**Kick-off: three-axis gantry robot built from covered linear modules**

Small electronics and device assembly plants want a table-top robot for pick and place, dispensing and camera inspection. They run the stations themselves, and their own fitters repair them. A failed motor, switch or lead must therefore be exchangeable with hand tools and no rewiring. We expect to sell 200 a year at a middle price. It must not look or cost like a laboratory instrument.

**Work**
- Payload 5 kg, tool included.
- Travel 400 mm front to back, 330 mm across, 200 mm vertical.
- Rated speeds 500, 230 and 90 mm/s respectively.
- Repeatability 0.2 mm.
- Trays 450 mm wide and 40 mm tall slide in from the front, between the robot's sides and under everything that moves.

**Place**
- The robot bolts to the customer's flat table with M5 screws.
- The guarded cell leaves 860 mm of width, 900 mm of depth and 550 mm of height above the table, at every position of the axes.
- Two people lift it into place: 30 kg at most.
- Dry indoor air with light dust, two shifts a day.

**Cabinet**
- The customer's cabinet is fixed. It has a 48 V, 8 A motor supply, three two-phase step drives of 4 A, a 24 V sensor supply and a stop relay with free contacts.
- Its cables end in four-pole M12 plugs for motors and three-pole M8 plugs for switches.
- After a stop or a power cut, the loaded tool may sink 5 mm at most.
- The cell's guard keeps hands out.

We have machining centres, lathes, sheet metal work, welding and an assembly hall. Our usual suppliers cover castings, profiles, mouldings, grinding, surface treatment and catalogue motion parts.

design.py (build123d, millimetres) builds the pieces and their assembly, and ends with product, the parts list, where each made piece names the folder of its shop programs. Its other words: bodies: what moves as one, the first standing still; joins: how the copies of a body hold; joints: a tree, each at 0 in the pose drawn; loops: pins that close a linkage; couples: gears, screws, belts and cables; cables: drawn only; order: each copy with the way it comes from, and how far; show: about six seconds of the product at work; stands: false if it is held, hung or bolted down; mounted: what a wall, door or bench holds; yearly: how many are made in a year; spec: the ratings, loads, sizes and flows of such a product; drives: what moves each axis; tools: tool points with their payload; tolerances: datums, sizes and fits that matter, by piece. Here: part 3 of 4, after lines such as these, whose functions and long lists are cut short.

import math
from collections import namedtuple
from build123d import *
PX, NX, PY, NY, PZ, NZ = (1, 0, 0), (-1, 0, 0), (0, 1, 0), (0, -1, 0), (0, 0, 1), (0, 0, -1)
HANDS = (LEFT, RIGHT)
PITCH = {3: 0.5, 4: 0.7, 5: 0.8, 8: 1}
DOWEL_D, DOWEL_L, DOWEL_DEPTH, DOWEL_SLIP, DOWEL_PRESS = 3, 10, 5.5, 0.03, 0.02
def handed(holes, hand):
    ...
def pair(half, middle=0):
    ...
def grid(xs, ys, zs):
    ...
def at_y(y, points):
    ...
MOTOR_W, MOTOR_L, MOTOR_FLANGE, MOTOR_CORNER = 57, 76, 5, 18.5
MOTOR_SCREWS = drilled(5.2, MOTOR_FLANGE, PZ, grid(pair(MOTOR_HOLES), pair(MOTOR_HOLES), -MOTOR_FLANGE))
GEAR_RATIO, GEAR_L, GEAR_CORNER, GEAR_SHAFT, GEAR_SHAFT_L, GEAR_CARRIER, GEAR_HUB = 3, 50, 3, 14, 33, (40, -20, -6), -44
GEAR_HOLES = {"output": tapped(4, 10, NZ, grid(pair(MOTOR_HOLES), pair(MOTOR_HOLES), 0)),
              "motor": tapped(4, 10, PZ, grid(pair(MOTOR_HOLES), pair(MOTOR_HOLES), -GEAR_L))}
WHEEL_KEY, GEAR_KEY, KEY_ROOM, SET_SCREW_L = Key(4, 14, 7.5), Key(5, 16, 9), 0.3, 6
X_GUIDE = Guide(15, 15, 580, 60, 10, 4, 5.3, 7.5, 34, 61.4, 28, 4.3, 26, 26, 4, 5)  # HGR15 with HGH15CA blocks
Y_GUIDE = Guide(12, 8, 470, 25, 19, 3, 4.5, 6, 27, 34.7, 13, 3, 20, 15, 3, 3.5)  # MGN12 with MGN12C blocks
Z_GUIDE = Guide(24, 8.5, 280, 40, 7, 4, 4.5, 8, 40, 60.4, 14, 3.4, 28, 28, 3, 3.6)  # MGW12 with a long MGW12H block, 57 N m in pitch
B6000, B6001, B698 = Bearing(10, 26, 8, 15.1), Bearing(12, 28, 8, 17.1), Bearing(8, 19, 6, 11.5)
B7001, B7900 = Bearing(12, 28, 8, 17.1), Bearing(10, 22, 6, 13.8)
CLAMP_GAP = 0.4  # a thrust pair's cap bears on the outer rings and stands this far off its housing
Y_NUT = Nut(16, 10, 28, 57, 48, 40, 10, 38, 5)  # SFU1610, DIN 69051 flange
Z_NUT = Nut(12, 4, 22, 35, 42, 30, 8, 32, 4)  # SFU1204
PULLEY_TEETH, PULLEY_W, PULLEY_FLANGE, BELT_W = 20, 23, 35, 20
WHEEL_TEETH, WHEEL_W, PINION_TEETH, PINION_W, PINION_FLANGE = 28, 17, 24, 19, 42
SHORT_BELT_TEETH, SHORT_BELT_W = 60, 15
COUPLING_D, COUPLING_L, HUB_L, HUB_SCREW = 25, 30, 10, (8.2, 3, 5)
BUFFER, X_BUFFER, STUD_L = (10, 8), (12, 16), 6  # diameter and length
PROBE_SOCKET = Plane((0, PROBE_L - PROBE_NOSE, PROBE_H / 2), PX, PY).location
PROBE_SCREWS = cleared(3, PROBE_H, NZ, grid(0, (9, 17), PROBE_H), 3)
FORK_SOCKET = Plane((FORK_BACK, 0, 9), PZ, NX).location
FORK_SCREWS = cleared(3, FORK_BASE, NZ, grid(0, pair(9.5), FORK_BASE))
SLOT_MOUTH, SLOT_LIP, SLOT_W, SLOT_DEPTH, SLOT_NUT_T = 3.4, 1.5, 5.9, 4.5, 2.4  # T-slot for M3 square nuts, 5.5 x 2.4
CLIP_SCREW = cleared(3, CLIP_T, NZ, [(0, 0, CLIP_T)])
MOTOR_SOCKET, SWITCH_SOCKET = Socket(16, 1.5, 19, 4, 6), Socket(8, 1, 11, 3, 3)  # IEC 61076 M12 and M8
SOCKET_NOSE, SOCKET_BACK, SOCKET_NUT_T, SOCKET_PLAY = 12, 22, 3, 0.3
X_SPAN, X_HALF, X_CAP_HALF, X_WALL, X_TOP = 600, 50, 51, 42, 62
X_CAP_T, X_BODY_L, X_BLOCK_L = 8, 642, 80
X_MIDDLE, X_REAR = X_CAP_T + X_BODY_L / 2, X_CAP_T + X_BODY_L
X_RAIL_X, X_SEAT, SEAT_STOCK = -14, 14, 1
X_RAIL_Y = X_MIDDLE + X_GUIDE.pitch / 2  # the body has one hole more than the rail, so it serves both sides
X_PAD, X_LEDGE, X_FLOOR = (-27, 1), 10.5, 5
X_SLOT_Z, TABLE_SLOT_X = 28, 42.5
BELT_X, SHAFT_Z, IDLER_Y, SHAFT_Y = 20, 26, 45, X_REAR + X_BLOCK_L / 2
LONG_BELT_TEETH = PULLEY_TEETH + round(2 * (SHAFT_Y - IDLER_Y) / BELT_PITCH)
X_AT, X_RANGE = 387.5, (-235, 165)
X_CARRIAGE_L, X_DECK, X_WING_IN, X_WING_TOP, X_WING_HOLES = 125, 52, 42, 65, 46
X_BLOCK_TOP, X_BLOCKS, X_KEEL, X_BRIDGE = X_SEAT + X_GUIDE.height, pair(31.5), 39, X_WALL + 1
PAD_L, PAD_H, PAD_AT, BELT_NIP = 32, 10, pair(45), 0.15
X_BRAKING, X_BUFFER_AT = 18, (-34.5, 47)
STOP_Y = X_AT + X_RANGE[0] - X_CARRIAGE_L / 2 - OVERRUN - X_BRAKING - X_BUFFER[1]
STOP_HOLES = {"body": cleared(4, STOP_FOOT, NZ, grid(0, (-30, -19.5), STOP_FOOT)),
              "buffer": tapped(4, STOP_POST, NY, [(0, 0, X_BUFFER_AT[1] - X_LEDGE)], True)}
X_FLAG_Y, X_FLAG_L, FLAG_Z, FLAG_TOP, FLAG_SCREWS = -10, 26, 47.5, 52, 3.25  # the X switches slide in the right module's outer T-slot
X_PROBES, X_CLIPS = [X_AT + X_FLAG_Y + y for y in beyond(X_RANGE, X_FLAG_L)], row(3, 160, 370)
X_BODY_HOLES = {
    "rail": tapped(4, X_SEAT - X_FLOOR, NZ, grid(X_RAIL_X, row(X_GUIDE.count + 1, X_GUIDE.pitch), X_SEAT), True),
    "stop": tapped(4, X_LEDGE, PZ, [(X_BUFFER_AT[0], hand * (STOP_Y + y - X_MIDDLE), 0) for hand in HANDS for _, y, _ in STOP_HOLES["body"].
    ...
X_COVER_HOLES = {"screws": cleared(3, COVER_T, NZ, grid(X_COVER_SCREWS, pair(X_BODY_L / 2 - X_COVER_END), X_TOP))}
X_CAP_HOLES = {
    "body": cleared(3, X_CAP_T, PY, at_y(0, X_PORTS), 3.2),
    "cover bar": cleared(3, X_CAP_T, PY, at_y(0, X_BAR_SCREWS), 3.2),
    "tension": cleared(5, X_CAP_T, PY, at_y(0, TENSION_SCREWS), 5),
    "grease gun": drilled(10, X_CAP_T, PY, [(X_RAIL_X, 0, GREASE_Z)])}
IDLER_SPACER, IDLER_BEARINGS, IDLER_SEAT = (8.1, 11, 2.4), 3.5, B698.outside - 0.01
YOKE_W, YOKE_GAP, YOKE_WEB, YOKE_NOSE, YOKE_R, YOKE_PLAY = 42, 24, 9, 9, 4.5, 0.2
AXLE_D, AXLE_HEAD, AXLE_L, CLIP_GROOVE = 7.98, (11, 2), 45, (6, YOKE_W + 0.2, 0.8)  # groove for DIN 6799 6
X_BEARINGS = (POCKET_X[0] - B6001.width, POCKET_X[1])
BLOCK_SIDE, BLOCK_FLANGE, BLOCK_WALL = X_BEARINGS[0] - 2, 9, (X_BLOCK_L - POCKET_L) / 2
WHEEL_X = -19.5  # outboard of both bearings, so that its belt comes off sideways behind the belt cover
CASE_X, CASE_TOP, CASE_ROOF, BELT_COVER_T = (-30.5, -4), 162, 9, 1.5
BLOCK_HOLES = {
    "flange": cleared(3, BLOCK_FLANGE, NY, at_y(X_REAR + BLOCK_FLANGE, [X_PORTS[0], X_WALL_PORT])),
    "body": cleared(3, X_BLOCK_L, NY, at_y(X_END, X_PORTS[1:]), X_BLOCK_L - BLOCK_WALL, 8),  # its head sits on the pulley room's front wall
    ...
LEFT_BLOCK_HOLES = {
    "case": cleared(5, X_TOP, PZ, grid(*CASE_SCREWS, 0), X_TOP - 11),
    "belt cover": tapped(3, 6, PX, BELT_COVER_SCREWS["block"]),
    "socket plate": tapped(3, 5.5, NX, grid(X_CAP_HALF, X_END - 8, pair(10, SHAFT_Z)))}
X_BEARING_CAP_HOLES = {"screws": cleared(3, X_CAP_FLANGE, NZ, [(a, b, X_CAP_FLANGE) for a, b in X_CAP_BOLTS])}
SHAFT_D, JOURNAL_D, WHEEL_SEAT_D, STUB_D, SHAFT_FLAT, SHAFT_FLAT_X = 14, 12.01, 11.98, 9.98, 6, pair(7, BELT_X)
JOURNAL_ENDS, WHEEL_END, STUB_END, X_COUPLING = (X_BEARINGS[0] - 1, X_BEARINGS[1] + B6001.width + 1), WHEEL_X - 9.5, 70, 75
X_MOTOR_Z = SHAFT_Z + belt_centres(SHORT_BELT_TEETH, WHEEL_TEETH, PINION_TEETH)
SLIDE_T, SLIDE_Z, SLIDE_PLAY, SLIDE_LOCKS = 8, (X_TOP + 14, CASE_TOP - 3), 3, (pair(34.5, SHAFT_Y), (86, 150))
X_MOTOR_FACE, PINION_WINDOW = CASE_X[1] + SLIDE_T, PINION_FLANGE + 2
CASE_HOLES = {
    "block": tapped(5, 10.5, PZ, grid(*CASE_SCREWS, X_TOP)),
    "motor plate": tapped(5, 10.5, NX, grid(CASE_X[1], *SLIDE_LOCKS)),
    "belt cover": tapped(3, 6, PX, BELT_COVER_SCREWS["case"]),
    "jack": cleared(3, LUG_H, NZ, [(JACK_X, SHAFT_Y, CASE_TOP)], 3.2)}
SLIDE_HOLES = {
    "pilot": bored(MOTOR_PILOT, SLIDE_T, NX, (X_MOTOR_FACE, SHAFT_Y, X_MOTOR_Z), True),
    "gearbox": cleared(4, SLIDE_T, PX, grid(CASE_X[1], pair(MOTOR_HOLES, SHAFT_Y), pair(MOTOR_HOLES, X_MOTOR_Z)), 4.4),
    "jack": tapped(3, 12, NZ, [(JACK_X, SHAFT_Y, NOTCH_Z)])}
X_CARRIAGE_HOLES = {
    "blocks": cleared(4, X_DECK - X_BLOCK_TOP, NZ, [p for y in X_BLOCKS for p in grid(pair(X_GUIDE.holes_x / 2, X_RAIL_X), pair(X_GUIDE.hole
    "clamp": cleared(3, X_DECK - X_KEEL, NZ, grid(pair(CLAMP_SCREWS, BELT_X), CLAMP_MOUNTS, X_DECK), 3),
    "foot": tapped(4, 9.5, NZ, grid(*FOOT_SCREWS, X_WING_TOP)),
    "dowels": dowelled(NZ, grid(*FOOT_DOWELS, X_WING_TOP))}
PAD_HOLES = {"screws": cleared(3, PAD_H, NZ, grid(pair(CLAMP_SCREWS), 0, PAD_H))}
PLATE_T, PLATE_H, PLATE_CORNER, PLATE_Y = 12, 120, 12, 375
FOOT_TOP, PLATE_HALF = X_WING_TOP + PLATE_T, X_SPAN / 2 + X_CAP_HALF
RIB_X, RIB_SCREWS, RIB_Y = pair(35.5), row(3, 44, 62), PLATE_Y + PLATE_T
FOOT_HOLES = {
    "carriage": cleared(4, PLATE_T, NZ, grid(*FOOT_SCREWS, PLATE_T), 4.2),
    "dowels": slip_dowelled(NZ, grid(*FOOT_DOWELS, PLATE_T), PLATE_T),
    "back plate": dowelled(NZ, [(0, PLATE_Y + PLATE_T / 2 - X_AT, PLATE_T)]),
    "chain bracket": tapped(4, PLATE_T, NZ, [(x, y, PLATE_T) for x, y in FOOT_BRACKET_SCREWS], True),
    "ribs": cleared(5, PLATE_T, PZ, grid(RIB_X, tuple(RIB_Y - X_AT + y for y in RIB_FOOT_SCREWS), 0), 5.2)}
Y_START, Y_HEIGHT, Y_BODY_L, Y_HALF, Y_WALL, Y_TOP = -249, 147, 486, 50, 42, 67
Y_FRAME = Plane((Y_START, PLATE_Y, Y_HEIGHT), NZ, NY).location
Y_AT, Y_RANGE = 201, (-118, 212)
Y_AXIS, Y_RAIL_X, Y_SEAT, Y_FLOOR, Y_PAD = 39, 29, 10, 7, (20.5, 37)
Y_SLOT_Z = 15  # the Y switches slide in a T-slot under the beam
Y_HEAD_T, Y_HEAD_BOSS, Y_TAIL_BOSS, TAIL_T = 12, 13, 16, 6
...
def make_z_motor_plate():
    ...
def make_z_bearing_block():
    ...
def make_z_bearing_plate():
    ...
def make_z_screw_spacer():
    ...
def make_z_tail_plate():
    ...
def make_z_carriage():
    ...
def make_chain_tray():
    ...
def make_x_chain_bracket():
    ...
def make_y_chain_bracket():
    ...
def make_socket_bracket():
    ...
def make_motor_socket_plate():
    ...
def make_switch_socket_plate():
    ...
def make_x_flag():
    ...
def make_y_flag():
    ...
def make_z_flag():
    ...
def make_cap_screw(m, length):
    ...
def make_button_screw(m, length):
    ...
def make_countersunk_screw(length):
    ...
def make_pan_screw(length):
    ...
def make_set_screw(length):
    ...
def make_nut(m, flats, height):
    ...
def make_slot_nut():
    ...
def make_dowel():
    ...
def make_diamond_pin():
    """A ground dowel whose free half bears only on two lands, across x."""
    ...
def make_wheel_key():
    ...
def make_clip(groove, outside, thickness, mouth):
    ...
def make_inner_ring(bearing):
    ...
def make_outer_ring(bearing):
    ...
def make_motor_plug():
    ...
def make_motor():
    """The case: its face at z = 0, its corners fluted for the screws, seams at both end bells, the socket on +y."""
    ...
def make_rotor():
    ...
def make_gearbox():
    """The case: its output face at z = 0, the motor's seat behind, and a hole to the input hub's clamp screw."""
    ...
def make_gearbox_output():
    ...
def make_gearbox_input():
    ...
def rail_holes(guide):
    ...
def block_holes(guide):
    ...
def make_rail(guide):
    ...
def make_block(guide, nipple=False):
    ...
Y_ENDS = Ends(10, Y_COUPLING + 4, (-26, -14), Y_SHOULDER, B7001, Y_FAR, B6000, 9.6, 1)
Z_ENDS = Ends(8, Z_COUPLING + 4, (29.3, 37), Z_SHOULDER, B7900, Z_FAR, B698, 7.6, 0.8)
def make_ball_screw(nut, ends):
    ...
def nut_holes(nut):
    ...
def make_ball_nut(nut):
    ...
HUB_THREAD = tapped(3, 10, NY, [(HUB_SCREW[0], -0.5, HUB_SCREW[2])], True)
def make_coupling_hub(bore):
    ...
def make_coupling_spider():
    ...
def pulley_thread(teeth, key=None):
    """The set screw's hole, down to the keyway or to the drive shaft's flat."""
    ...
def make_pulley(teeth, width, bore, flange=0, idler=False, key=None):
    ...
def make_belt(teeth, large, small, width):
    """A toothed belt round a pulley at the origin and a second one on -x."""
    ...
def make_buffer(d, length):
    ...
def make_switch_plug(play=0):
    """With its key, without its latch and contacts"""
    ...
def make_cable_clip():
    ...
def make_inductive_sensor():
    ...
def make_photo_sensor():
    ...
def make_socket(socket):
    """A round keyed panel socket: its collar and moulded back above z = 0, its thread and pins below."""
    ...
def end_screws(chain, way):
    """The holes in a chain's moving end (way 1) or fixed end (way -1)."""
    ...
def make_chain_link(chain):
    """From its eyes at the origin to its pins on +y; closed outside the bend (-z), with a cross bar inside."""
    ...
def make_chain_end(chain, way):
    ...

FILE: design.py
def make_cable_tie(chain):
    half, (low, high) = chain.room / 2 - 1.3, (TIE_TONGUE[0], -TIE_TONGUE[1])
    with BuildPart() as piece:
        slab(pair(half + TIE_T), pair(TIE_W / 2), (low - TIE_T, high + TIE_T))
        slab(pair(half), pair(TIE_W), (low, high), Mode.SUBTRACT)  # it is drawn tight on each cable
        slab(pair(2.5), pair(2.5), (high, high + 4))
    return piece.part


# ---------------------------------------------------------------- where every copy stands, and the body that it moves with
X_FRAMES = [Pos(-hand * X_SPAN / 2, 0, 0) for hand in HANDS]
X_LEFT, X_RIGHT = X_FRAMES
X_DRIVE = X_LEFT * on((X_MOTOR_FACE, SHAFT_Y, X_MOTOR_Z), NX, PZ)
Y_SLIDE, Y_TAIL = Y_FRAME * Pos(0, Y_AT, 0), Y_FRAME * Pos(0, Y_BODY_L, 0)
Z_SLIDE, Z_TAIL = Z_FRAME * Pos(0, Z_AT, 0), Z_FRAME * Pos(0, Z_BODY_L, 0)
AT, MOVES_WITH, PINNED = {}, {}, {}


def place(piece, body, *places):
    for spot in places:
        AT.setdefault(piece, []).append(spot)
        MOVES_WITH.setdefault(body, []).append(f"{piece}-{len(AT[piece])}")


def seats(frames, holes, lift=0):
    """Where the screws of a hole pattern bear, on each copy of a piece or in each of some frames."""
    way = Vector(holes.way)
    return [f * on(Vector(p) + way * (holes.sunk - lift), -way) for f in (AT[frames] if isinstance(frames, str) else frames) for p in holes.points]


def x_seats(holes, y=0, lift=0):
    return [s for hand, f in zip(HANDS, X_FRAMES) for s in seats([f * Pos(0, y, 0)], handed(holes, hand), lift)]


def x_places(x, ys, z):
    return [f * Pos(hand * x, y, z) for hand, f in zip(HANDS, X_FRAMES) for y in ys]


def x_axis(xs, y):
    """Places along a cross axis of both X modules: z runs inward, and x points down."""
    return [f * on((hand * x, y, SHAFT_Z), (hand, 0, 0), NZ) for hand, f in zip(HANDS, X_FRAMES) for x in xs]


def y_axis(y, way=PY):
    return Y_FRAME * on((0, y, Y_AXIS), way, PX)


def z_axis(y, way=PY):
    return Z_FRAME * on((0, y, Z_AXIS), way, PX)


def place_coupling(body, middle):
    hubs = [middle * Rot(0, turn, 0) * Pos(0, 0, -COUPLING_L / 2) for turn in (0, 180)]
    place("Coupling spider", body, middle)
    place("Coupling screw", body, *[hub * on(HUB_SCREW, PY) for hub in hubs])
    return hubs


def place_dowels(joint, piece, body, hosts, frames, holes):
    """A round dowel and a diamond pin, pressed into their hosts; the pin's lands lie across the line between them."""
    first, second = seats(frames, holes, -DOWEL_L / 2)
    place(piece, body, first)
    place("Diamond pin", body, on(second.position, second.z_axis.direction, second.position - first.position))
    PINNED[joint] = ([f"{name}-{len(AT[name])}" for name in (piece, "Diamond pin")], hosts, first)


def place_slot_nuts(body, frames, holes):
    place("Slot nut", body, *[f * on((x, y, -SLOT_LIP), NZ, PX) for f in frames for x, y, _ in holes.points])


def place_switches(body, switches, clips):
    """An axis's two inductive switches and the clips for the longer lead, all in one T-slot."""
    place("Inductive limit switch", body, *switches)
    place("Limit switch plug", body, *[f * PROBE_SOCKET for f in switches])
    place("Limit switch screw", body, *seats(switches, PROBE_SCREWS))
    place("Cable clip", body, *clips)
    place("Cable clip screw", body, *seats(clips, CLIP_SCREW))
    place_slot_nuts(body, switches, PROBE_SCREWS)
    place_slot_nuts(body, clips, CLIP_SCREW)


def place_sockets(panel, sheet):
    for name, key in (("Socket", "motors"), ("Sensor socket", "switches")):
        if key in sheet.holes:
            place(name, "base", *seats(panel, sheet.holes[key]))
            place(f"{name} nut", "base", *[p * Rot(180, 0, 0) for p in seats(panel, sheet.holes[key], -sheet.t)])


place("X body", "base", *[f * Pos(0, X_MIDDLE, 0) * Rot(0, 0, turn) for f, turn in zip(X_FRAMES, (0, 180))])
place("X cover", "base", *[f * Pos(0, X_MIDDLE, 0) for f in X_FRAMES])
place("X cover screw", "base", *seats("X cover", X_COVER_HOLES["screws"]))
place("X rail", "base", *x_places(X_RAIL_X, [X_RAIL_Y], X_SEAT))
place("X rail screw", "base", *seats("X rail", rail_holes(X_GUIDE)))
for k, (name, frame, end) in enumerate(zip(("left", "right"), X_FRAMES, ("rear", "front"))):
    place(f"Front cap {name}", "base", frame)
    place(f"Drive block {name}", "base", frame)
    place(f"X carriage {name}", "gantry", frame * Pos(0, X_AT, 0))
    place_dowels(f"{name} drive block", "X dowel", "base", [f"X body-{k + 1}"] * 2, [AT["X body"][k]], X_BODY_HOLES[f"{end} dowels"])
    place_dowels(f"{name} foot", "Foot dowel", "gantry", [f"X carriage {name}-1"] * 2, f"X carriage {name}", X_CARRIAGE_HOLES["dowels"])
place("Front cap screw", "base", *x_seats(X_CAP_HOLES["body"]))
place("Cover bar", "base", *x_places(0, [X_CAP_T], 0))
place("Cover bar screw", "base", *x_seats(X_CAP_HOLES["cover bar"]))
place("Buffer stop", "base", *x_places(X_BUFFER_AT[0], [STOP_Y], X_LEDGE))
place("Buffer stop screw", "base", *seats("Buffer stop", STOP_HOLES["body"]))
place("X buffer", "base", *seats("Buffer stop", STOP_HOLES["buffer"]), *x_seats(BLOCK_HOLES["buffer"]))
place("Tension screw", "base", *x_seats(X_CAP_HOLES["tension"]))
place("Idler yoke", "base", *x_places(BELT_X, [IDLER_Y], SHAFT_Z))
place("Idler axle", "base", *[p * Rot(180, 0, 0) for p in x_axis([BELT_X + YOKE_W / 2], IDLER_Y)])
place("Axle clip", "base", *[p * Pos(0, 0, CLIP_GROOVE[1]) for p in AT["Idler axle"]])
for name, middle in zip(("left idler", "right idler"), x_axis([BELT_X], IDLER_Y)):
    sides = [middle * Rot(turn, 0, 0) * Pos(0, 0, IDLER_BEARINGS) for turn in (0, 180)]
    place("Idler pulley", name, middle)
    place("Idler bearing outer ring", name, *sides)
    place("Idler bearing inner ring", "base", *sides)
    place("Idler spacer", "base", *[p * Pos(0, 0, B698.width) for p in sides])
for hand, frame in zip(HANDS, X_FRAMES):
    place("Drive block screw", "base", *seats([frame], handed(BLOCK_HOLES["flange"], hand)))
    place("Long drive block screw", "base", *seats([frame], handed(BLOCK_HOLES["body"], hand)))
place("Long bottom guard", "base", X_LEFT * Pos(0, SHAFT_Y, 0))
place("Bottom guard", "base", X_RIGHT * Pos(0, SHAFT_Y, 0) * Rot(0, 0, 180))
place("Guard screw", "base", *seats(AT["Long bottom guard"] + AT["Bottom guard"], GUARD.holes["screws"]))
for name, spot in zip(("Drive shaft", "Driven shaft"), x_axis([0], SHAFT_Y)):
    place(name, "x shaft", spot)
place("Drive pulley", "x shaft", *x_axis([BELT_X], SHAFT_Y))
place("Reduction wheel", "x shaft", x_axis([WHEEL_X], SHAFT_Y)[0])
place("Wheel key", "x shaft", *AT["Reduction wheel"])
place("Pulley set screw", "x shaft", *[p * on((SHAFT_FLAT + SET_SCREW_L, 0, 0), PX) for p in AT["Drive pulley"]],
      AT["Reduction wheel"][0] * on((WHEEL_KEY.top + SET_SCREW_L, 0, 0), PX))
place("Shaft bearing inner ring", "x shaft", *x_axis(X_BEARINGS, SHAFT_Y))
place("Shaft bearing outer ring", "base", *AT["Shaft bearing inner ring"])
place("X bearing cap", "base", *[p * Rot(0, 0, 90) for p in x_axis([X_CAP_HALF], SHAFT_Y)])
place("X bearing cap screw", "base", *seats("X bearing cap", X_BEARING_CAP_HOLES["screws"]))
place("Cross shaft", "x shaft", on((0, SHAFT_Y, SHAFT_Z), PX))
for middle in x_axis([X_COUPLING], SHAFT_Y):
    place("Coupling hub 10", "x shaft", *place_coupling("x shaft", middle * Rot(0, 0, 90)))
place("X belt", "base", *[on(p.position, PX, PY) for p in AT["Drive pulley"]])
place("Reduction belt", "base", *AT["Reduction wheel"])
place("Reduction case", "base", X_LEFT)
place("Case screw", "base", *seats([X_LEFT], LEFT_BLOCK_HOLES["case"]))
place("Belt cover", "base", X_LEFT * on((CASE_X[0], 0, 0), NX, PZ))
place("Belt cover screw", "base", *seats("Belt cover", BELT_COVER.holes["screws"]))
place("X motor plate", "base", X_LEFT)
place("Jack screw", "base", *seats("Reduction case", CASE_HOLES["jack"]))
place("Washer", "base", *[X_LEFT * on(p, PX) for p in grid(X_MOTOR_FACE, *SLIDE_LOCKS)])
place("Lock screw", "base", *[p * Pos(0, 0, 1) for p in AT["Washer"]])
place("Gearbox", "base", X_DRIVE)
place("Gearbox screw", "base", *seats("X motor plate", SLIDE_HOLES["gearbox"]))
place("Gearbox output", "x pinion", X_DRIVE)
place("Motor pulley", "x pinion", X_DRIVE * Pos(0, 0, X_MOTOR_FACE - WHEEL_X))
place("Motor pulley set screw", "x pinion", AT["Motor pulley"][0] * on((GEAR_KEY.top + SET_SCREW_L, 0, 0), PX))
place("Gearbox input", "x rotor", X_DRIVE * Pos(0, 0, GEAR_HUB))
place("Gearbox clamp screw", "x rotor", AT["Gearbox input"][0] * on(HUB_SCREW, PY))
place("Motor", "base", X_DRIVE * Pos(0, 0, -GEAR_L))
place("Motor rotor", "x rotor", AT["Motor"][0])
place("Motor socket plate", "base", X_LEFT * on((X_CAP_HALF, 0, 0), PX, PY))
place("Switch socket plate", "base", X_RIGHT * on((0, X_REAR + BLOCK_FLANGE + SHEET_T, 0), NY, PX))
place("Socket plate screw", "base", *seats("Motor socket plate", MOTOR_PANEL.holes["block"]), *seats("Switch socket plate", SWITCH_PANEL.holes["block"]))
place("Chain tray", "base", Pos(TRAY_X, 0, 0))
place("Tray screw", "base", *seats("Chain tray", TRAY.holes["module"]))
place("Slot nut", "base", *[on((TRAY_X + SLOT_LIP, y, z), PX, PZ) for _, y, z in TRAY.holes["module"].points])
place_switches("base", *[[X_RIGHT * on((X_HALF, y, X_SLOT_Z), PX, NZ) for y in ys] for ys in (X_PROBES, X_CLIPS)])
place("Socket bracket", "base", on((X_CHAIN_X, PANEL_Y, TRAY_TOP), PZ, PY))
place("Socket bracket screw", "base", *seats("Socket bracket", PANEL.holes["tray"]))
for name, sheet in (("Socket bracket", PANEL), ("Motor socket plate", MOTOR_PANEL), ("Switch socket plate", SWITCH_PANEL)):
    place_sockets(name, sheet)
place("Nut", "base", *[p * Rot(180, 0, 0) for key in ("sockets", "chain") for p in seats("Chain tray", TRAY.holes[key], -SHEET_T)])

place("X guide block", "gantry", *[f * Pos(hand * X_RAIL_X, X_AT + y, X_SEAT) * Rot(0, 0, 180 * (y > 0)) for hand, f in zip(HANDS, X_FRAMES) for y in X_BLOCKS])
place("X block screw", "gantry", *x_seats(X_CARRIAGE_HOLES["blocks"], X_AT))
place("Belt clamp", "gantry", *x_places(BELT_X, [X_AT], X_KEEL))
place("Belt clamp screw", "gantry", *x_seats(X_CARRIAGE_HOLES["clamp"], X_AT))
place("Belt pad", "gantry", *x_places(BELT_X, [X_AT + y for y in PAD_AT], X_KEEL))
place("Belt pad screw", "gantry", *seats("Belt pad", PAD_HOLES["screws"]))
place("X flag", "gantry", X_RIGHT * Pos(X_CAP_HALF, X_AT + X_FLAG_Y, 0))
place("Flag screw", "gantry", *seats("X flag", X_FLAG.holes["screws"]))
place("Foot", "gantry", *x_places(0, [X_AT], X_WING_TOP))
place("Foot screw", "gantry", *seats("Foot", FOOT_HOLES["carriage"]))
place("Rib", "gantry", *[f * Pos(x, RIB_Y, FOOT_TOP) for f in X_FRAMES for x in RIB_X])
place("Rib screw", "gantry", *seats("Foot", FOOT_HOLES["ribs"]))
place("Back plate", "gantry", Pos(0, PLATE_Y, FOOT_TOP))
place("Back plate screw", "gantry", *seats("Back plate", PLATE_HOLES["ribs"]))
place_dowels("back plate", "Gantry dowel", "gantry", ["Foot-1", "Foot-2"], "Foot", FOOT_HOLES["back plate"])
place_dowels("beam", "Gantry dowel", "gantry", ["Back plate-1"] * 2, "Back plate", PLATE_HOLES["beam dowels"])

for name in ("Y body", "Y cover", "Y head plate", "Y motor housing"):
    place(name, "gantry", Y_FRAME)
place("Y tail plate", "gantry", Y_TAIL)
place("Y body screw", "gantry", *seats("Y body", Y_BODY_HOLES["mounting"]))
place("Y cover screw", "gantry", *seats("Y cover", Y_COVER_HOLES["screws"]))
place("Y end screw", "gantry", *seats("Y head plate", Y_HEAD_HOLES["body"]))
place("Y tail screw", "gantry", *seats("Y tail plate", Y_TAIL_HOLES["body"]))
for end in ("head", "tail"):
    place_dowels(f"y {end}", "Y dowel", "gantry", ["Y body-1"] * 2, "Y body", Y_BODY_HOLES[f"{end} dowels"])
place("Y rail", "gantry", *[Y_FRAME * Pos(x, Y_BODY_L / 2, Y_SEAT) for x in pair(Y_RAIL_X)])
place("Y rail screw", "gantry", *seats("Y rail", rail_holes(Y_GUIDE)))
place_switches("gantry", *[[Y_FRAME * on((Y_HALF, y, Y_SLOT_Z), PX, way) for y in ys] for ys, way in ((Y_PROBES, PZ), (Y_CLIPS, NZ))])
place("Y ball screw", "y screw", y_axis(0))
place("Y thrust bearing inner ring", "y screw", *[y_axis(Y_SHOULDER - k * B7001.width, NY) for k in range(2)])
place("Y thrust bearing outer ring", "gantry", *AT["Y thrust bearing inner ring"])
place("Y screw spacer", "y screw", y_axis(Y_SHOULDER - 2 * B7001.width, NY))
place("Y lock nut", "y screw", AT["Y screw spacer"][0] * Pos(0, 0, Y_SPACER[2]))
place("Y bearing cap", "gantry", y_axis(-Y_HEAD_T - CLAMP_GAP, NY))
place("Y bearing cap screw", "gantry", *seats("Y bearing cap", Y_BEARING_CAP_HOLES["screws"]))
place("Y tail bearing inner ring", "y screw", y_axis(Y_FAR))
place("Y tail bearing outer ring", "gantry", y_axis(Y_FAR))
place("Y circlip", "y screw", y_axis(Y_FAR + B6000.width))
place("Housing screw", "gantry", *[Y_FRAME * on(p, NY) for p in at_y(-Y_HEAD_T - HOUSING_FLANGE, Y_MOTOR_BOLTS)])
place("Coupling lid", "gantry", Y_FRAME * Pos(0, HOUSING_MIDDLE, Y_AXIS + MOTOR_W / 2))
place("Lid screw", "gantry", *seats("Coupling lid", LID.holes["screws"]))
place("Motor", "gantry", y_axis(Y_MOTOR_FACE))
place("Motor rotor", "y screw", AT["Motor"][1])

place("Y carriage", "saddle", Y_SLIDE)
place("Y guide block", "saddle", *[Y_SLIDE * Pos(p) for p in grid(pair(Y_RAIL_X), Y_BLOCKS, Y_SEAT)])
place("Y block screw", "saddle", *seats("Y carriage", Y_CARRIAGE_HOLES["blocks"]))
place("Y ball nut", "saddle", y_axis(Y_AT - Y_CARRIAGE_L / 2))
place("Y nut screw", "saddle", *seats("Y ball nut", nut_holes(Y_NUT)))
place("Y flag", "saddle", Y_SLIDE * Pos(Y_FLAG_SEAT, 0, 0))
place("Flag screw", "saddle", *seats("Y flag", Y_FLAG.holes["screws"]))
place("Adapter", "saddle", Y_SLIDE * Pos(0, 0, Y_WING_TOP))
place("Adapter screw", "saddle", *seats("Adapter", ADAPTER_HOLES["carriage"]))
place_dowels("adapter", "Adapter dowel", "saddle", ["Y carriage-1"] * 2, "Y carriage", Y_CARRIAGE_HOLES["dowels"])
place_dowels("z module", "Adapter dowel", "saddle", ["Adapter-1"] * 2, "Adapter", ADAPTER_HOLES["module dowels"])
for name in ("Z body", "Z cover", "Z motor plate", "Z bearing block"):
    place(name, "saddle", Z_FRAME)
place("Z tail plate", "saddle", Z_TAIL)
place("Buffer", "gantry", *seats("Y head plate", Y_HEAD_HOLES["buffer"]), *seats("Y tail plate", Y_TAIL_HOLES["buffer"]))
place("Buffer", "saddle", *seats("Z bearing block", Z_BLOCK_HOLES["buffer"]), *seats("Z tail plate", Z_TAIL_HOLES["buffer"]))
place("Z body screw", "saddle", *seats("Z body", Z_BODY_HOLES["mounting"]))
place("Z cover screw", "saddle", *seats("Z cover", Z_COVER_HOLES["screws"]))
place("Z end screw", "saddle", *seats("Z motor plate", Z_HEAD_HOLES["body"]))
place("Z tail screw", "saddle", *seats("Z tail plate", Z_TAIL_HOLES["body"]))
for end in ("head", "tail"):
    place_dowels(f"z {end}", "Z dowel", "saddle", ["Z body-1"] * 2, "Z body", Z_BODY_HOLES[f"{end} dowels"])
place("Z dowel", "saddle", *seats("Z bearing block", Z_BLOCK_HOLES["dowel"], -DOWEL_L / 2))
place("Z rail", "saddle", Z_FRAME * Pos(0, Z_RAIL_MIDDLE, Z_SEAT))
place("Z rail screw", "saddle", *seats("Z rail", rail_holes(Z_GUIDE)))
place("Z bearing block screw", "saddle", *seats("Z body", Z_BODY_HOLES["bearing block"]))
place("Z ball screw", "z screw", z_axis(0))
place("Z thrust bearing inner ring", "z screw", *[z_axis(Z_SHOULDER - k * B7900.width, NY) for k in range(2)])
place("Z thrust bearing outer ring", "saddle", *AT["Z thrust bearing inner ring"])
place("Z screw spacer", "z screw", z_axis(Z_THRUST, NY))
place("Z lock nut", "z screw", z_axis(Z_THRUST - Z_SPACER[2], NY))
place("Z bearing plate", "saddle", z_axis(Z_THRUST, NY))
place("Z bearing plate screw", "saddle", *seats("Z bearing plate", Z_BEARING_PLATE.holes["screws"]))
place("Z tail bearing inner ring", "z screw", z_axis(Z_FAR))
place("Z tail bearing outer ring", "saddle", z_axis(Z_FAR))
place("Z circlip", "z screw", z_axis(Z_FAR + B698.width))
place("Motor", "saddle", z_axis(-Z_HEAD_T))
place("Motor rotor", "z screw", AT["Motor"][2])
for body, motor in zip(("base", "gantry", "saddle"), AT["Motor"]):
    place("Motor plug", body, motor)
    place("Y motor screw" if body == "gantry" else "Motor screw", body, *seats([motor], MOTOR_SCREWS))
for body, middle in (("y screw", y_axis(Y_COUPLING)), ("z screw", z_axis(Z_COUPLING))):
    for name, hub in zip(("Coupling hub 8", "Coupling hub 10" if body == "y screw" else "Coupling hub 8"), place_coupling(body, middle * Rot(0, 0, 180))):
        place(name, body, hub)
place("Photo sensor", "saddle", *[Z_FRAME * on((Z_HALF, y, Z_SLOT_Z), PX, PZ) for y in Z_SENSORS])
place("Photo sensor screw", "saddle", *seats("Photo sensor", FORK_SCREWS))
place("Photo sensor plug", "saddle", *[f * FORK_SOCKET for f in AT["Photo sensor"]])
place_slot_nuts("saddle", AT["Photo sensor"], FORK_SCREWS)
place("Y chain bracket", "saddle", on((Z_X, Z_BACK, Y_BRACKET_Z), PZ, PY))
place("X chain bracket", "gantry", X_LEFT * Pos(0, X_AT, FOOT_TOP))
place("Chain bracket screw", "gantry", *seats("X chain bracket", X_BRACKET.holes["foot"]))
place("Chain bracket screw", "saddle", *seats("Y chain bracket", Y_BRACKET.holes["module"]))

place("Z carriage", "tool slide", Z_SLIDE)
place("Z guide block", "tool slide", Z_SLIDE * Pos(0, 0, Z_SEAT))
place("Z block screw", "tool slide", *seats("Z carriage", Z_CARRIAGE_HOLES["block"]))
place("Z ball nut", "tool slide", z_axis(Z_AT - Z_CARRIAGE_L / 2))
place("Z nut screw", "tool slide", *seats("Z ball nut", nut_holes(Z_NUT)))
place("Z flag", "tool slide", Z_SLIDE * Pos(0, 0, Z_FLAG_SEAT))
place("Flag screw", "tool slide", *seats("Z flag", Z_FLAG.holes["screws"]))


def chain_places(chain):
    """The fixed end, each link, and the moving end."""
    frame = on(chain.start, PZ, Vector(chain.way).cross(Vector(PZ)))
    return [frame, *[frame * Pos(0, *p) * Rot(h, 0, 0) for p, h in zip(pivots(chain.headings), [*chain.headings, 180])]]


def chain_bodies(chain):
    # Every link is hinged, but those that the bend never reaches count as part of the fixed end's body
    return [*[chain.fixed] * (chain.resting + 1), *[f"{chain.name} {k + 1}" for k in range(chain.resting, len(chain.headings))], chain.moving]


for chain, fixed_screw, moving_screw, bracket_t in ((X_CHAIN, "Chain screw", "Chain screw", SHEET_T), (Y_CHAIN, "Short chain screw", "Long chain screw", ANGLE_T)):
    for name, body, spot in zip(["fixed end", *["link"] * len(chain.headings), "moving end"], chain_bodies(chain), chain_places(chain)):
        place(f"{chain.name} {name}", body, spot)
    place(fixed_screw, chain.fixed, *seats(f"{chain.name} fixed end", end_screws(chain, -1)))
    place(moving_screw, chain.moving, *seats(f"{chain.name} moving end", end_screws(chain, 1)))
    place("Nut", chain.moving, *[p * Rot(180, 0, 0) for p in seats(f"{chain.name} moving end", end_screws(chain, 1), -END_T - bracket_t)])
    place(f"{chain.name} cable tie", chain.fixed, AT[f"{chain.name} fixed end"][0] * Pos(0, -TIE_AT, 0))
    place(f"{chain.name} cable tie", chain.moving, AT[f"{chain.name} moving end"][0] * Pos(0, TIE_AT, 0))


def placed(piece, shape):
    return [spot * shape for spot in AT[piece]]

if __name__ == "__main__":
    assembly = Compound(children=[
        *placed("X body", make_x_body()),  # X body
        *placed("X cover", make_x_cover()),  # X cover
        *placed("Front cap left", make_front_cap_left()),  # Front cap left
        *placed("Front cap right", make_front_cap_right()),  # Front cap right
        *placed("Cover bar", make_cover_bar()),  # Cover bar
        *placed("Buffer stop", make_buffer_stop()),  # Buffer stop
        *placed("Idler yoke", make_idler_yoke()),  # Idler yoke
        *placed("Idler axle", make_idler_axle()),  # Idler axle
        *placed("Idler spacer", make_idler_spacer()),  # Idler spacer
        *placed("Drive block left", make_drive_block_left()),  # Drive block left
        *placed("Drive block right", make_drive_block_right()),  # Drive block right
        *placed("Long bottom guard", make_long_bottom_guard()),  # Long bottom guard
        *placed("Bottom guard", make_bottom_guard()),  # Bottom guard
        *placed("X bearing cap", make_x_bearing_cap()),  # X bearing cap
        *placed("Drive shaft", make_drive_shaft()),  # Drive shaft
        *placed("Driven shaft", make_driven_shaft()),  # Driven shaft
        *placed("Cross shaft", make_cross_shaft()),  # Cross shaft
        *placed("Reduction case", make_reduction_case()),  # Reduction case
        *placed("Belt cover", make_belt_cover()),  # Belt cover
        *placed("X motor plate", make_x_motor_plate()),  # X motor plate
        *placed("X carriage left", make_x_carriage_left()),  # X carriage left
        *placed("X carriage right", make_x_carriage_right()),  # X carriage right
        *placed("Belt clamp", make_belt_clamp()),  # Belt clamp
        *placed("Belt pad", make_belt_pad()),  # Belt pad
        *placed("Foot", make_foot()),  # Foot
        *placed("Rib", make_rib()),  # Rib
        *placed("Back plate", make_back_plate()),  # Back plate
        *placed("Y body", make_y_body()),  # Y body
        *placed("Y cover", make_y_cover()),  # Y cover
        *placed("Y head plate", make_y_head_plate()),  # Y head plate
        *placed("Y tail plate", make_y_tail_plate()),  # Y tail plate
        *placed("Y bearing cap", make_y_bearing_cap()),  # Y bearing cap
        *placed("Y screw spacer", make_y_screw_spacer()),  # Y screw spacer
        *placed("Y motor housing", make_y_motor_housing()),  # Y motor housing
        *placed("Coupling lid", make_coupling_lid()),  # Coupling lid
        *placed("Y carriage", make_y_carriage()),  # Y carriage
        *placed("Adapter", make_adapter()),  # Adapter
        *placed("Z body", make_z_body()),  # Z body
        *placed("Z cover", make_z_cover()),  # Z cover
        *placed("Z motor plate", make_z_motor_plate()),  # Z motor plate
        *placed("Z bearing block", make_z_bearing_block()),  # Z bearing block
        *placed("Z bearing plate", make_z_bearing_plate()),  # Z bearing plate
        *placed("Z screw spacer", make_z_screw_spacer()),  # Z screw spacer
        *placed("Z tail plate", make_z_tail_plate()),  # Z tail plate
        *placed("Z carriage", make_z_carriage()),  # Z carriage
        *placed("Chain tray", make_chain_tray()),  # Chain tray
        *placed("X chain bracket", make_x_chain_bracket()),  # X chain bracket
        *placed("Y chain bracket", make_y_chain_bracket()),  # Y chain bracket
        *placed("Socket bracket", make_socket_bracket()),  # Socket bracket
        *placed("Motor socket plate", make_motor_socket_plate()),  # Motor socket plate
        *placed("Switch socket plate", make_switch_socket_plate()),  # Switch socket plate
        *placed("X flag", make_x_flag()),  # X flag
        *placed("Y flag", make_y_flag()),  # Y flag
        *placed("Z flag", make_z_flag()),  # Z flag
        *placed("Motor", make_motor()),  # Motor
        *placed("Motor rotor", make_rotor()),  # Motor rotor
        *placed("Motor plug", make_motor_plug()),  # Motor plug
        *placed("Gearbox", make_gearbox()),  # Gearbox
        *placed("Gearbox input", make_gearbox_input()),  # Gearbox input
        *placed("Gearbox output", make_gearbox_output()),  # Gearbox output
        *placed("X rail", make_rail(X_GUIDE)),  # X rail
        *placed("X guide block", make_block(X_GUIDE, nipple=True)),  # X guide block
        *placed("Y rail", make_rail(Y_GUIDE)),  # Y rail
        *placed("Y guide block", make_block(Y_GUIDE)),  # Y guide block
        *placed("Z rail", make_rail(Z_GUIDE)),  # Z rail
        *placed("Z guide block", make_block(Z_GUIDE)),  # Z guide block
        *placed("Y ball screw", make_ball_screw(Y_NUT, Y_ENDS)),  # Y ball screw
        *placed("Y ball nut", make_ball_nut(Y_NUT)),  # Y ball nut
        *placed("Z ball screw", make_ball_screw(Z_NUT, Z_ENDS)),  # Z ball screw
        *placed("Z ball nut", make_ball_nut(Z_NUT)),  # Z ball nut
        *placed("Coupling hub 8", make_coupling_hub(8)),  # Coupling hub 8
        *placed("Coupling hub 10", make_coupling_hub(10)),  # Coupling hub 10
        *placed("Coupling spider", make_coupling_spider()),  # Coupling spider
        *placed("Drive pulley", make_pulley(PULLEY_TEETH, PULLEY_W, SHAFT_D, PULLEY_FLANGE)),  # Drive pulley
        *placed("Idler pulley", make_pulley(PULLEY_TEETH, PULLEY_W, 17, PULLEY_FLANGE, idler=True)),  # Idler pulley
        *placed("Reduction wheel", make_pulley(WHEEL_TEETH, WHEEL_W, B6001.bore, key=WHEEL_KEY)),  # Reduction wheel
        *placed("Wheel key", make_wheel_key()),  # Wheel key
        *placed("Motor pulley", make_pulley(PINION_TEETH, PINION_W, GEAR_SHAFT, PINION_FLANGE, key=GEAR_KEY)),  # Motor pulley
        *placed("X belt", make_belt(LONG_BELT_TEETH, PULLEY_TEETH, PULLEY_TEETH, BELT_W)),  # X belt
        *placed("Reduction belt", make_belt(SHORT_BELT_TEETH, WHEEL_TEETH, PINION_TEETH, SHORT_BELT_W)),  # Reduction belt
        *placed("X chain link", make_chain_link(X_CHAIN)),  # X chain link
        *placed("X chain fixed end", make_chain_end(X_CHAIN, -1)),  # X chain fixed end
        *placed("X chain moving end", make_chain_end(X_CHAIN, 1)),  # X chain moving end
        *placed("X chain cable tie", make_cable_tie(X_CHAIN)),  # X chain cable tie
        *placed("Y chain cable tie", make_cable_tie(Y_CHAIN)),  # Y chain cable tie
        *placed("Y chain link", make_chain_link(Y_CHAIN)),  # Y chain link
        *placed("Y chain fixed end", make_chain_end(Y_CHAIN, -1)),  # Y chain fixed end
        *placed("Y chain moving end", make_chain_end(Y_CHAIN, 1)),  # Y chain moving end
        *placed("Buffer", make_buffer(*BUFFER)),  # Buffer
        *placed("X buffer", make_buffer(*X_BUFFER)),  # X buffer
        *placed("Inductive limit switch", make_inductive_sensor()),  # Inductive limit switch
        *placed("Limit switch plug", make_switch_plug()),  # Limit switch plug
        *placed("Photo sensor", make_photo_sensor()),  # Photo sensor
        *placed("Photo sensor plug", make_switch_plug()),  # Photo sensor plug
        *placed("Cable clip", make_cable_clip()),  # Cable clip
        *placed("Socket", make_socket(MOTOR_SOCKET)),  # Socket
        *placed("Sensor socket", make_socket(SWITCH_SOCKET)),  # Sensor socket
        *placed("Socket nut", make_nut(MOTOR_SOCKET.d, MOTOR_SOCKET.flats, SOCKET_NUT_T)),  # Socket nut
        *placed("Sensor socket nut", make_nut(SWITCH_SOCKET.d, SWITCH_SOCKET.flats, SOCKET_NUT_T)),  # Sensor socket nut
        *placed("Slot nut", make_slot_nut()),  # Slot nut
        *placed("Y thrust bearing inner ring", make_inner_ring(B7001)),  # Y thrust bearing inner ring
        *placed("Y thrust bearing outer ring", make_outer_ring(B7001)),  # Y thrust bearing outer ring
        *placed("Z thrust bearing inner ring", make_inner_ring(B7900)),  # Z thrust bearing inner ring
        *placed("Z thrust bearing outer ring", make_outer_ring(B7900)),  # Z thrust bearing outer ring
        *placed("Y circlip", make_clip(Y_ENDS.groove_d, 13, Y_ENDS.clip_t, 2)),  # Y circlip
        *placed("Z circlip", make_clip(Z_ENDS.groove_d, 10.5, Z_ENDS.clip_t, 1.5)),  # Z circlip
        *placed("Shaft bearing inner ring", make_inner_ring(B6001)),  # Shaft bearing inner ring
        *placed("Shaft bearing outer ring", make_outer_ring(B6001)),  # Shaft bearing outer ring
        *placed("Y tail bearing inner ring", make_inner_ring(B6000)),  # Y tail bearing inner ring
        *placed("Y tail bearing outer ring", make_outer_ring(B6000)),  # Y tail bearing outer ring
        *placed("Idler bearing inner ring", make_inner_ring(B698)),  # Idler bearing inner ring
        *placed("Idler bearing outer ring", make_outer_ring(B698)),  # Idler bearing outer ring
        *placed("Z tail bearing inner ring", make_inner_ring(B698)),  # Z tail bearing inner ring
        *placed("Z tail bearing outer ring", make_outer_ring(B698)),  # Z tail bearing outer ring
        *placed("X bearing cap screw", make_cap_screw(3, 8)),  # X bearing cap screw
        *placed("Y rail screw", make_cap_screw(3, 8)),  # Y rail screw
        *placed("Limit switch screw", make_cap_screw(3, 8)),  # Limit switch screw
        *placed("Front cap screw", make_cap_screw(3, 10)),  # Front cap screw
        *placed("Cover bar screw", make_cap_screw(3, 10)),  # Cover bar screw
        *placed("Coupling screw", make_cap_screw(3, 10)),  # Coupling screw
        *placed("Gearbox clamp screw", make_cap_screw(3, 10)),  # Gearbox clamp screw
        *placed("Y bearing cap screw", make_cap_screw(3, 10)),  # Y bearing cap screw
        *placed("Y tail screw", make_cap_screw(3, 10)),  # Y tail screw
        *placed("Z tail screw", make_cap_screw(3, 10)),  # Z tail screw
        *placed("Z bearing plate screw", make_cap_screw(3, 12)),  # Z bearing plate screw
        *placed("Drive block screw", make_cap_screw(3, 16)),  # Drive block screw
        *placed("Belt clamp screw", make_cap_screw(3, 16)),  # Belt clamp screw
        *placed("Belt pad screw", make_cap_screw(3, 16)),  # Belt pad screw
        *placed("Y end screw", make_cap_screw(3, 16)),  # Y end screw
        *placed("Z end screw", make_cap_screw(3, 16)),  # Z end screw
        *placed("Jack screw", make_cap_screw(3, 20)),  # Jack screw
        *placed("Long drive block screw", make_cap_screw(3, 20)),  # Long drive block screw
        *placed("Z block screw", make_cap_screw(3, 30)),  # Z block screw
        *placed("Y block screw", make_cap_screw(3, 35)),  # Y block screw
        *placed("X block screw", make_cap_screw(4, 10)),  # X block screw
        *placed("Z rail screw", make_cap_screw(4, 10)),  # Z rail screw
        *placed("Chain bracket screw", make_cap_screw(4, 10)),  # Chain bracket screw
        *placed("Z bearing block screw", make_cap_screw(4, 10)),  # Z bearing block screw
        *placed("Motor screw", make_cap_screw(4, 12)),  # Motor screw
        *placed("Gearbox screw", make_cap_screw(4, 12)),  # Gearbox screw
        *placed("Z body screw", make_cap_screw(4, 12)),  # Z body screw
        *placed("X rail screw", make_cap_screw(4, 16)),  # X rail screw
        *placed("Foot screw", make_cap_screw(4, 16)),  # Foot screw
        *placed("Housing screw", make_cap_screw(4, 16)),  # Housing screw
        *placed("Z nut screw", make_cap_screw(4, 16)),  # Z nut screw
        *placed("Buffer stop screw", make_cap_screw(4, 20)),  # Buffer stop screw
        *placed("Y body screw", make_cap_screw(5, 12)),  # Y body screw
        *placed("Y motor screw", make_cap_screw(5, 12)),  # Y motor screw
        *placed("Lock screw", make_cap_screw(5, 16)),  # Lock screw
        *placed("Rib screw", make_cap_screw(5, 16)),  # Rib screw
        *placed("Back plate screw", make_cap_screw(5, 16)),  # Back plate screw
        *placed("Adapter screw", make_cap_screw(5, 16)),  # Adapter screw
        *placed("Case screw", make_cap_screw(5, 20)),  # Case screw
        *placed("Tension screw", make_cap_screw(5, 20)),  # Tension screw
        *placed("Y nut screw", make_cap_screw(5, 20)),  # Y nut screw
        *placed("Guard screw", make_countersunk_screw(6)),  # Guard screw
        *placed("X cover screw", make_button_screw(3, 6)),  # X cover screw
        *placed("Tray screw", make_button_screw(3, 6)),  # Tray screw
        *placed("Lid screw", make_button_screw(3, 6)),  # Lid screw
        *placed("Flag screw", make_button_screw(3, 6)),  # Flag screw
        *placed("Belt cover screw", make_button_screw(3, 6)),  # Belt cover screw
        *placed("Socket plate screw", make_button_screw(3, 6)),  # Socket plate screw
        *placed("Cable clip screw", make_button_screw(3, 6)),  # Cable clip screw
        *placed("Short chain screw", make_button_screw(4, 8)),  # Short chain screw
        *placed("Long chain screw", make_button_screw(4, 12)),  # Long chain screw
        *placed("Chain screw", make_button_screw(4, 10)),  # Chain screw
        *placed("Socket bracket screw", make_button_screw(4, 10)),  # Socket bracket screw
        *placed("Y cover screw", make_pan_screw(6)),  # Y cover screw
        *placed("Z cover screw", make_pan_screw(6)),  # Z cover screw
        *placed("Photo sensor screw", make_pan_screw(6)),  # Photo sensor screw
        *placed("Pulley set screw", make_set_screw(SET_SCREW_L)),  # Pulley set screw
        *placed("Motor pulley set screw", make_set_screw(SET_SCREW_L)),  # Motor pulley set screw
        *placed("X dowel", make_dowel()),  # X dowel
        *placed("Foot dowel", make_dowel()),  # Foot dowel
        *placed("Gantry dowel", make_dowel()),  # Gantry dowel
        *placed("Y dowel", make_dowel()),  # Y dowel
        *placed("Adapter dowel", make_dowel()),  # Adapter dowel
        *placed("Z dowel", make_dowel()),  # Z dowel
        *placed("Diamond pin", make_diamond_pin()),  # Diamond pin
        *placed("Nut", make_nut(4, 7, 3.2)),  # Nut
        *placed("Y lock nut", make_nut(12, 18, 6)),  # Y lock nut
        *placed("Z lock nut", make_nut(10, 16, 5)),  # Z lock nut
        *placed("Washer", ring(5.3, 10, 1)),  # Washer
        *placed("Axle clip", make_clip(6, 12, 0.7, 5.2)),  # Axle clip
    ])


# ---------------------------------------------------------------- the product: pieces
def copies(piece, *numbers):
    return [f"{piece}-{n}" for n in numbers or range(1, len(AT[piece]) + 1)]


def share(piece, k, parts=2):
    """The numbers of the copies that belong to the k-th of several like units."""
    each = len(AT[piece]) // parts
    return range(k * each + 1, (k + 1) * each + 1)


def made(material, finish, *names):
    return {n: {"folder": n.lower().replace(" ", "_"), "material": material, "finish": finish} for n in names}


def standard(size, *names):
    return {n: {"bought": size, "finish": "stainless steel"} for n in names}


def unit(name, material, finish, grams, threads=()):
    return {"bought": name, "material": material, "finish": finish, "grams": grams, "threads": list(threads)}


def thread(male, d, pitch, z0, z1):
    return {"male": male, "d": d, "pitch": pitch, "from": [0, 0, z0], "to": [0, 0, z1]}


def threads_of(holes):
    return [{"male": False, "d": holes.d, "pitch": PITCH[holes.d], "from": list(p), "to": list(Vector(p) + Vector(holes.way) * holes.depth)} for p in holes.points]


ALLOY, STEEL, BLACK, CLEAR = "aluminium 6061-T6", "bearing steel 100Cr6", "#2b2d33 anodised", "aluminium"
STEPPER = "stepper motor NEMA 23, 57 x 76, 2.2 N m, 4 A, 48 V, with plug-in lead"
COUPLING = "clamp-type jaw coupling D25 L30"
GEARBOX = "planetary gearbox NEMA 23, 3:1, 12 N m, 450 N radial, keyed 14 mm shaft"
PHOTO_SENSOR = "slotted photoelectric home and limit switch, 5 mm slot, 24 V, with plug-in lead"
PROBE = "flat inductive home and limit switch 12 x 7 x 32, range 4 mm, 24 V, with plug-in lead"
RAIL_NAMES = {"X": "linear guide rail HGR15 x 580 with HGH15CA blocks", "Y": "linear guide rail MGN12 x 470 with MGN12C blocks", "Z": "linear guide rail MGW12 x 280 with MGW12H block"}
SCREW_NAMES = {"Y": "ball screw SFU1610 C7, 16 mm, lead 10, machined ends", "Z": "ball screw SFU1204 C7, 12 mm, lead 4, machined ends"}
PIECES = {
    **made("aluminium 6063-T6", CLEAR, "X body", "X cover", "Y body", "Y cover", "Z body", "Z cover"),
    **made(ALLOY, BLACK, "Front cap left", "Front cap right", "Cover bar", "Buffer stop", "Idler yoke", "Drive block left", "Drive block right", "X bearing cap",
           "Reduction case", "X motor plate", "X carriage left", "X carriage right", "Foot", "Rib", "Back plate", "Y head plate", "Y tail plate",
           "Y bearing cap", "Y motor housing", "Y carriage", "Adapter", "Z motor plate", "Z bearing block", "Z tail plate", "Z carriage"),
    **made(ALLOY, CLEAR, "Belt clamp", "Belt pad", "Cross shaft"),
    **made("aluminium 5052-H32", BLACK, "Coupling lid", "Long bottom guard", "Bottom guard", "Belt cover", "Motor socket plate", "Switch socket plate"),
    **made("steel C45", "blackened steel", "Drive shaft", "Driven shaft", "Idler axle", "Idler spacer", "Y screw spacer", "Z screw spacer"),
    **made("stainless steel 304", "stainless steel", "Chain tray", "X chain bracket"),
    **made("aluminium 5052-H32", CLEAR, "Y chain bracket", "Socket bracket"),
    **made("steel DC01", "zinc steel", "X flag", "Y flag", "Z flag"),
    **made("structural steel S355", "zinc steel", "Z bearing plate"),
    "Motor": unit(STEPPER, "electrical steel M400-50A", "black paint", 800),
    "Motor rotor": unit(STEPPER, "steel C45", "steel", 300),
    "Motor plug": unit(STEPPER, "PA6", "white plastic", 2),
    "Gearbox": unit(GEARBOX, ALLOY, BLACK, 430, threads_of(GEAR_HOLES["output"]) + threads_of(GEAR_HOLES["motor"])),
    "Gearbox input": unit(GEARBOX, "alloy steel 42CrMo4", "steel", 40, threads_of(HUB_THREAD)),
    "Gearbox output": unit(GEARBOX, "alloy steel 42CrMo4", "steel", 180),
    "X rail": unit(RAIL_NAMES["X"], STEEL, "steel", 840),
    "X guide block": unit(RAIL_NAMES["X"], STEEL, "steel", 180, threads_of(block_holes(X_GUIDE))),
    "Y rail": unit(RAIL_NAMES["Y"], STEEL, "steel", 305),
    "Y guide block": unit(RAIL_NAMES["Y"], STEEL, "steel", 34, threads_of(block_holes(Y_GUIDE))),
    "Z rail": unit(RAIL_NAMES["Z"], STEEL, "steel", 415),
    "Z guide block": unit(RAIL_NAMES["Z"], STEEL, "steel", 103, threads_of(block_holes(Z_GUIDE))),
    "Y ball screw": unit(SCREW_NAMES["Y"], STEEL, "steel", 700, [thread(True, B7001.bore, 1, *Y_ENDS.thread)]),
    "Y ball nut": unit(SCREW_NAMES["Y"], STEEL, "steel", 240),
    "Z ball screw": unit(SCREW_NAMES["Z"], STEEL, "steel", 250, [thread(True, B7900.bore, 1, *Z_ENDS.thread)]),
    "Z ball nut": unit(SCREW_NAMES["Z"], STEEL, "steel", 105),
    "Coupling hub 8": unit(COUPLING, ALLOY, "aluminium", 13, threads_of(HUB_THREAD)),
    "Coupling hub 10": unit(COUPLING, ALLOY, "aluminium", 12, threads_of(HUB_THREAD)),
    "Coupling spider": unit(COUPLING, "TPU", "red plastic", 2),
    "Drive pulley": unit("timing pulley HTD 5M, 20 teeth, for 20 mm belt, bore 14", "steel C45", "brass", 90, threads_of(pulley_thread(PULLEY_TEETH))),  # yellow zinc
    "Idler pulley": unit("idler pulley HTD 5M, 20 teeth, for 20 mm belt, for 698 bearings", "steel C45", "brass", 72),  # yellow zinc
    "Reduction wheel": unit("timing pulley HTD 5M, 28 teeth, for 15 mm belt, bore 12 with keyway", ALLOY, "aluminium", 54, threads_of(pulley_thread(WHEEL_TEETH, WHEEL_KEY))),
    "Wheel key": unit("parallel key DIN 6885 A 4 x 4 x 14", "steel C45", "steel", 1.7),
    "Motor pulley": unit("timing pulley HTD 5M, 24 teeth, for 15 mm belt, bore 14 with keyway", ALLOY, "aluminium", 42, threads_of(pulley_thread(PINION_TEETH, GEAR_KEY))),
    "X belt": unit("open-ended timing belt HTD 5M, 20 wide, 1390 long, steel cords, cloth-faced", "TPU", "#14553a rubber", 115),
    "Reduction belt": unit("timing belt HTD 300-5M, 15 wide", "rubber CR", "black rubber", 17),
    **{f"{c.name} {part}": unit(f"drag chain 18 x {c.room}, R{CHAIN_R}, with pivoting end links", "PA6-GF30", "#3a3b41 plastic", 13) for c in CHAINS for part in ("link", "fixed end", "moving end")},
    **{f"{c.name} cable tie": {**unit("cable tie 3.6 x 140", "PA6", "black plastic", 0.5), "flexible": True} for c in CHAINS},
    "Buffer": unit("polyurethane buffer 10 x 8 with M4 stud", "TPU", "black rubber", 2, [thread(True, 4, 0.7, 0, -STUD_L)]),
    "X buffer": unit("polyurethane buffer 12 x 16 with M4 stud", "TPU", "black rubber", 4, [thread(True, 4, 0.7, 0, -STUD_L)]),
    "Inductive limit switch": unit(PROBE, "PBT-GF30", "dark grey plastic", 6),
    "Limit switch plug": unit(PROBE, "PA6", "black plastic", 0.4),
    "Photo sensor": unit(PHOTO_SENSOR, "PBT-GF30", "dark grey plastic", 3),
    "Photo sensor plug": unit(PHOTO_SENSOR, "PA6", "black plastic", 0.4),
    "Cable clip": unit("P-clip for a 3 mm cable", "PA6", "black plastic", 0.4),
    "Socket": unit("panel socket M12, 4 pins, 12 A, IP67, moulded onto its lead", "brass C360", "nickel", 20, [thread(True, *MOTOR_SOCKET[:2], 0, -SOCKET_NOSE)]),
    "Sensor socket": unit("panel socket M8, 3 pins, 4 A, IP67, moulded onto its lead", "brass C360", "nickel", 6, [thread(True, *SWITCH_SOCKET[:2], 0, -SOCKET_NOSE)]),
    "Socket nut": unit("panel nut M16 x 1.5", "brass C360", "nickel", 3, [thread(False, *MOTOR_SOCKET[:2], 0, SOCKET_NUT_T)]),
    "Sensor socket nut": unit("panel nut M8 x 1", "brass C360", "nickel", 1.4, [thread(False, *SWITCH_SOCKET[:2], 0, SOCKET_NUT_T)]),
    "Diamond pin": unit("diamond locating pin 3 x 10, press-fit shank", "stainless steel 420", "stainless steel", 0.5),
    "Slot nut": unit("square nut M3, 5.5 x 5.5 x 2.4", "cold-heading steel C10C", "zinc steel", 0.4, [thread(False, 3, 0.5, 0, SLOT_NUT_T)]),
    "Y thrust bearing inner ring": unit("angular contact ball bearing 7001, 12 x 28 x 8, of a matched DF pair, light preload", STEEL, "steel", 7),
    "Y thrust bearing outer ring": unit("angular contact ball bearing 7001, 12 x 28 x 8, of a matched DF pair, light preload", STEEL, "steel", 15),
    "Z thrust bearing inner ring": unit("angular contact ball bearing 7900, 10 x 22 x 6, of a matched DF pair, light preload", STEEL, "steel", 3),
    "Z thrust bearing outer ring": unit("angular contact ball bearing 7900, 10 x 22 x 6, of a matched DF pair, light preload", STEEL, "steel", 7),
    "Y circlip": {**unit("circlip DIN 471 10 x 1", "spring steel", "blackened steel", 0.4), "flexible": True},
    "Z circlip": {**unit("circlip DIN 471 8 x 0.8", "spring steel", "blackened steel", 0.2), "flexible": True},
    **standard("BEARING 6001", "Shaft bearing inner ring", "Shaft bearing outer ring"),
    **standard("BEARING 6000", "Y tail bearing inner ring", "Y tail bearing outer ring"),
    **standard("BEARING 698", "Idler bearing inner ring", "Idler bearing outer ring", "Z tail bearing inner ring", "Z tail bearing outer ring"),
    **standard("ISO4762 M3x8", "X bearing cap screw", "Y rail screw", "Limit switch screw"),
    **standard("ISO4762 M3x10", "Front cap screw", "Cover bar screw", "Coupling screw", "Gearbox clamp screw", "Y bearing cap screw", "Y tail screw", "Z tail screw"),
    **standard("ISO4762 M3x12 with thread lock", "Z bearing plate screw"),
    **standard("ISO4762 M3x16", "Drive block screw", "Belt clamp screw", "Belt pad screw", "Y end screw", "Z end screw"),
    **standard("ISO4762 M3x20", "Jack screw", "Long drive block screw"),
    **standard("ISO4762 M3x30", "Z block screw"),
    **standard("ISO4762 M3x35", "Y block screw"),
    **standard("ISO4762 M4x10", "X block screw", "Z rail screw"),
    **standard("ISO4762 M4x10 with thread lock", "Chain bracket screw", "Z bearing block screw"),
    **standard("ISO4762 M4x12", "Motor screw", "Gearbox screw", "Z body screw"),
    **standard("ISO4762 M4x16", "X rail screw", "Foot screw", "Housing screw", "Z nut screw"),
    **standard("ISO4762 M4x20", "Buffer stop screw"),
    **standard("ISO4762 M5x12", "Y body screw", "Y motor screw"),
    **standard("ISO4762 M5x16", "Lock screw", "Rib screw", "Back plate screw", "Adapter screw"),
    **standard("ISO4762 M5x20", "Case screw", "Y nut screw"),
    **standard("ISO4762 M5x20 with thread lock", "Tension screw"),
    **standard("ISO7380 M3x6", "X cover screw", "Tray screw", "Lid screw", "Flag screw", "Belt cover screw", "Socket plate screw", "Cable clip screw"),
    **standard("ISO7380 M4x8", "Short chain screw"),
    **standard("ISO7380 M4x12", "Long chain screw"),
    **standard("ISO7380 M4x10", "Chain screw", "Socket bracket screw"),
    **standard("ISO10642 M3x6", "Guard screw"),
    **standard("ISO7045 M3x6", "Y cover screw", "Z cover screw", "Photo sensor screw"),
    **standard("ISO4026 M4x6 with thread lock", "Pulley set screw", "Motor pulley set screw"),
    **standard("ISO2338 3x10", "X dowel", "Foot dowel", "Gantry dowel", "Y dowel", "Adapter dowel", "Z dowel"),
    **standard("ISO4032 M4", "Nut"),
    **standard("ISO4035 M12x1 with thread lock", "Y lock nut"),
    **standard("ISO4035 M10x1 with thread lock", "Z lock nut"),
    **standard("ISO7089 M5", "Washer"),
    **standard("DIN6799 6", "Axle clip"),
}


# ---------------------------------------------------------------- the product: joins, joints and couples
def paired(firsts, seconds, how):
    return [[a, b, how] for a, b in zip(firsts, seconds)]


JOINS = [
    *paired(copies("Idler bearing outer ring"), copies("Idler pulley", 1, 1, 2, 2), "press"),
    *paired(copies("Shaft bearing inner ring"), ["Drive shaft-1"] * 2 + ["Driven shaft-1"] * 2, "press"),
    *paired(copies("Coupling hub 10"), ["Drive shaft-1", "Cross shaft-1", "Driven shaft-1", "Cross shaft-1", "Y ball screw-1"], "clamp"),
    *paired(copies("Coupling hub 8"), ["Motor rotor-2", "Motor rotor-3", "Z ball screw-1"], "clamp"),
    ["Gearbox input-1", "Motor rotor-1", "clamp"],
    *[join for c in CHAINS for join in paired(copies(f"{c.name} cable tie"), [f"{c.name} fixed end-1", f"{c.name} moving end-1"], "tie")],
    *[join for pins, hosts, _ in PINNED.values() for join in paired(pins, hosts, "press")],
    ["Z dowel-3", "Z bearing block-1", "press"]]
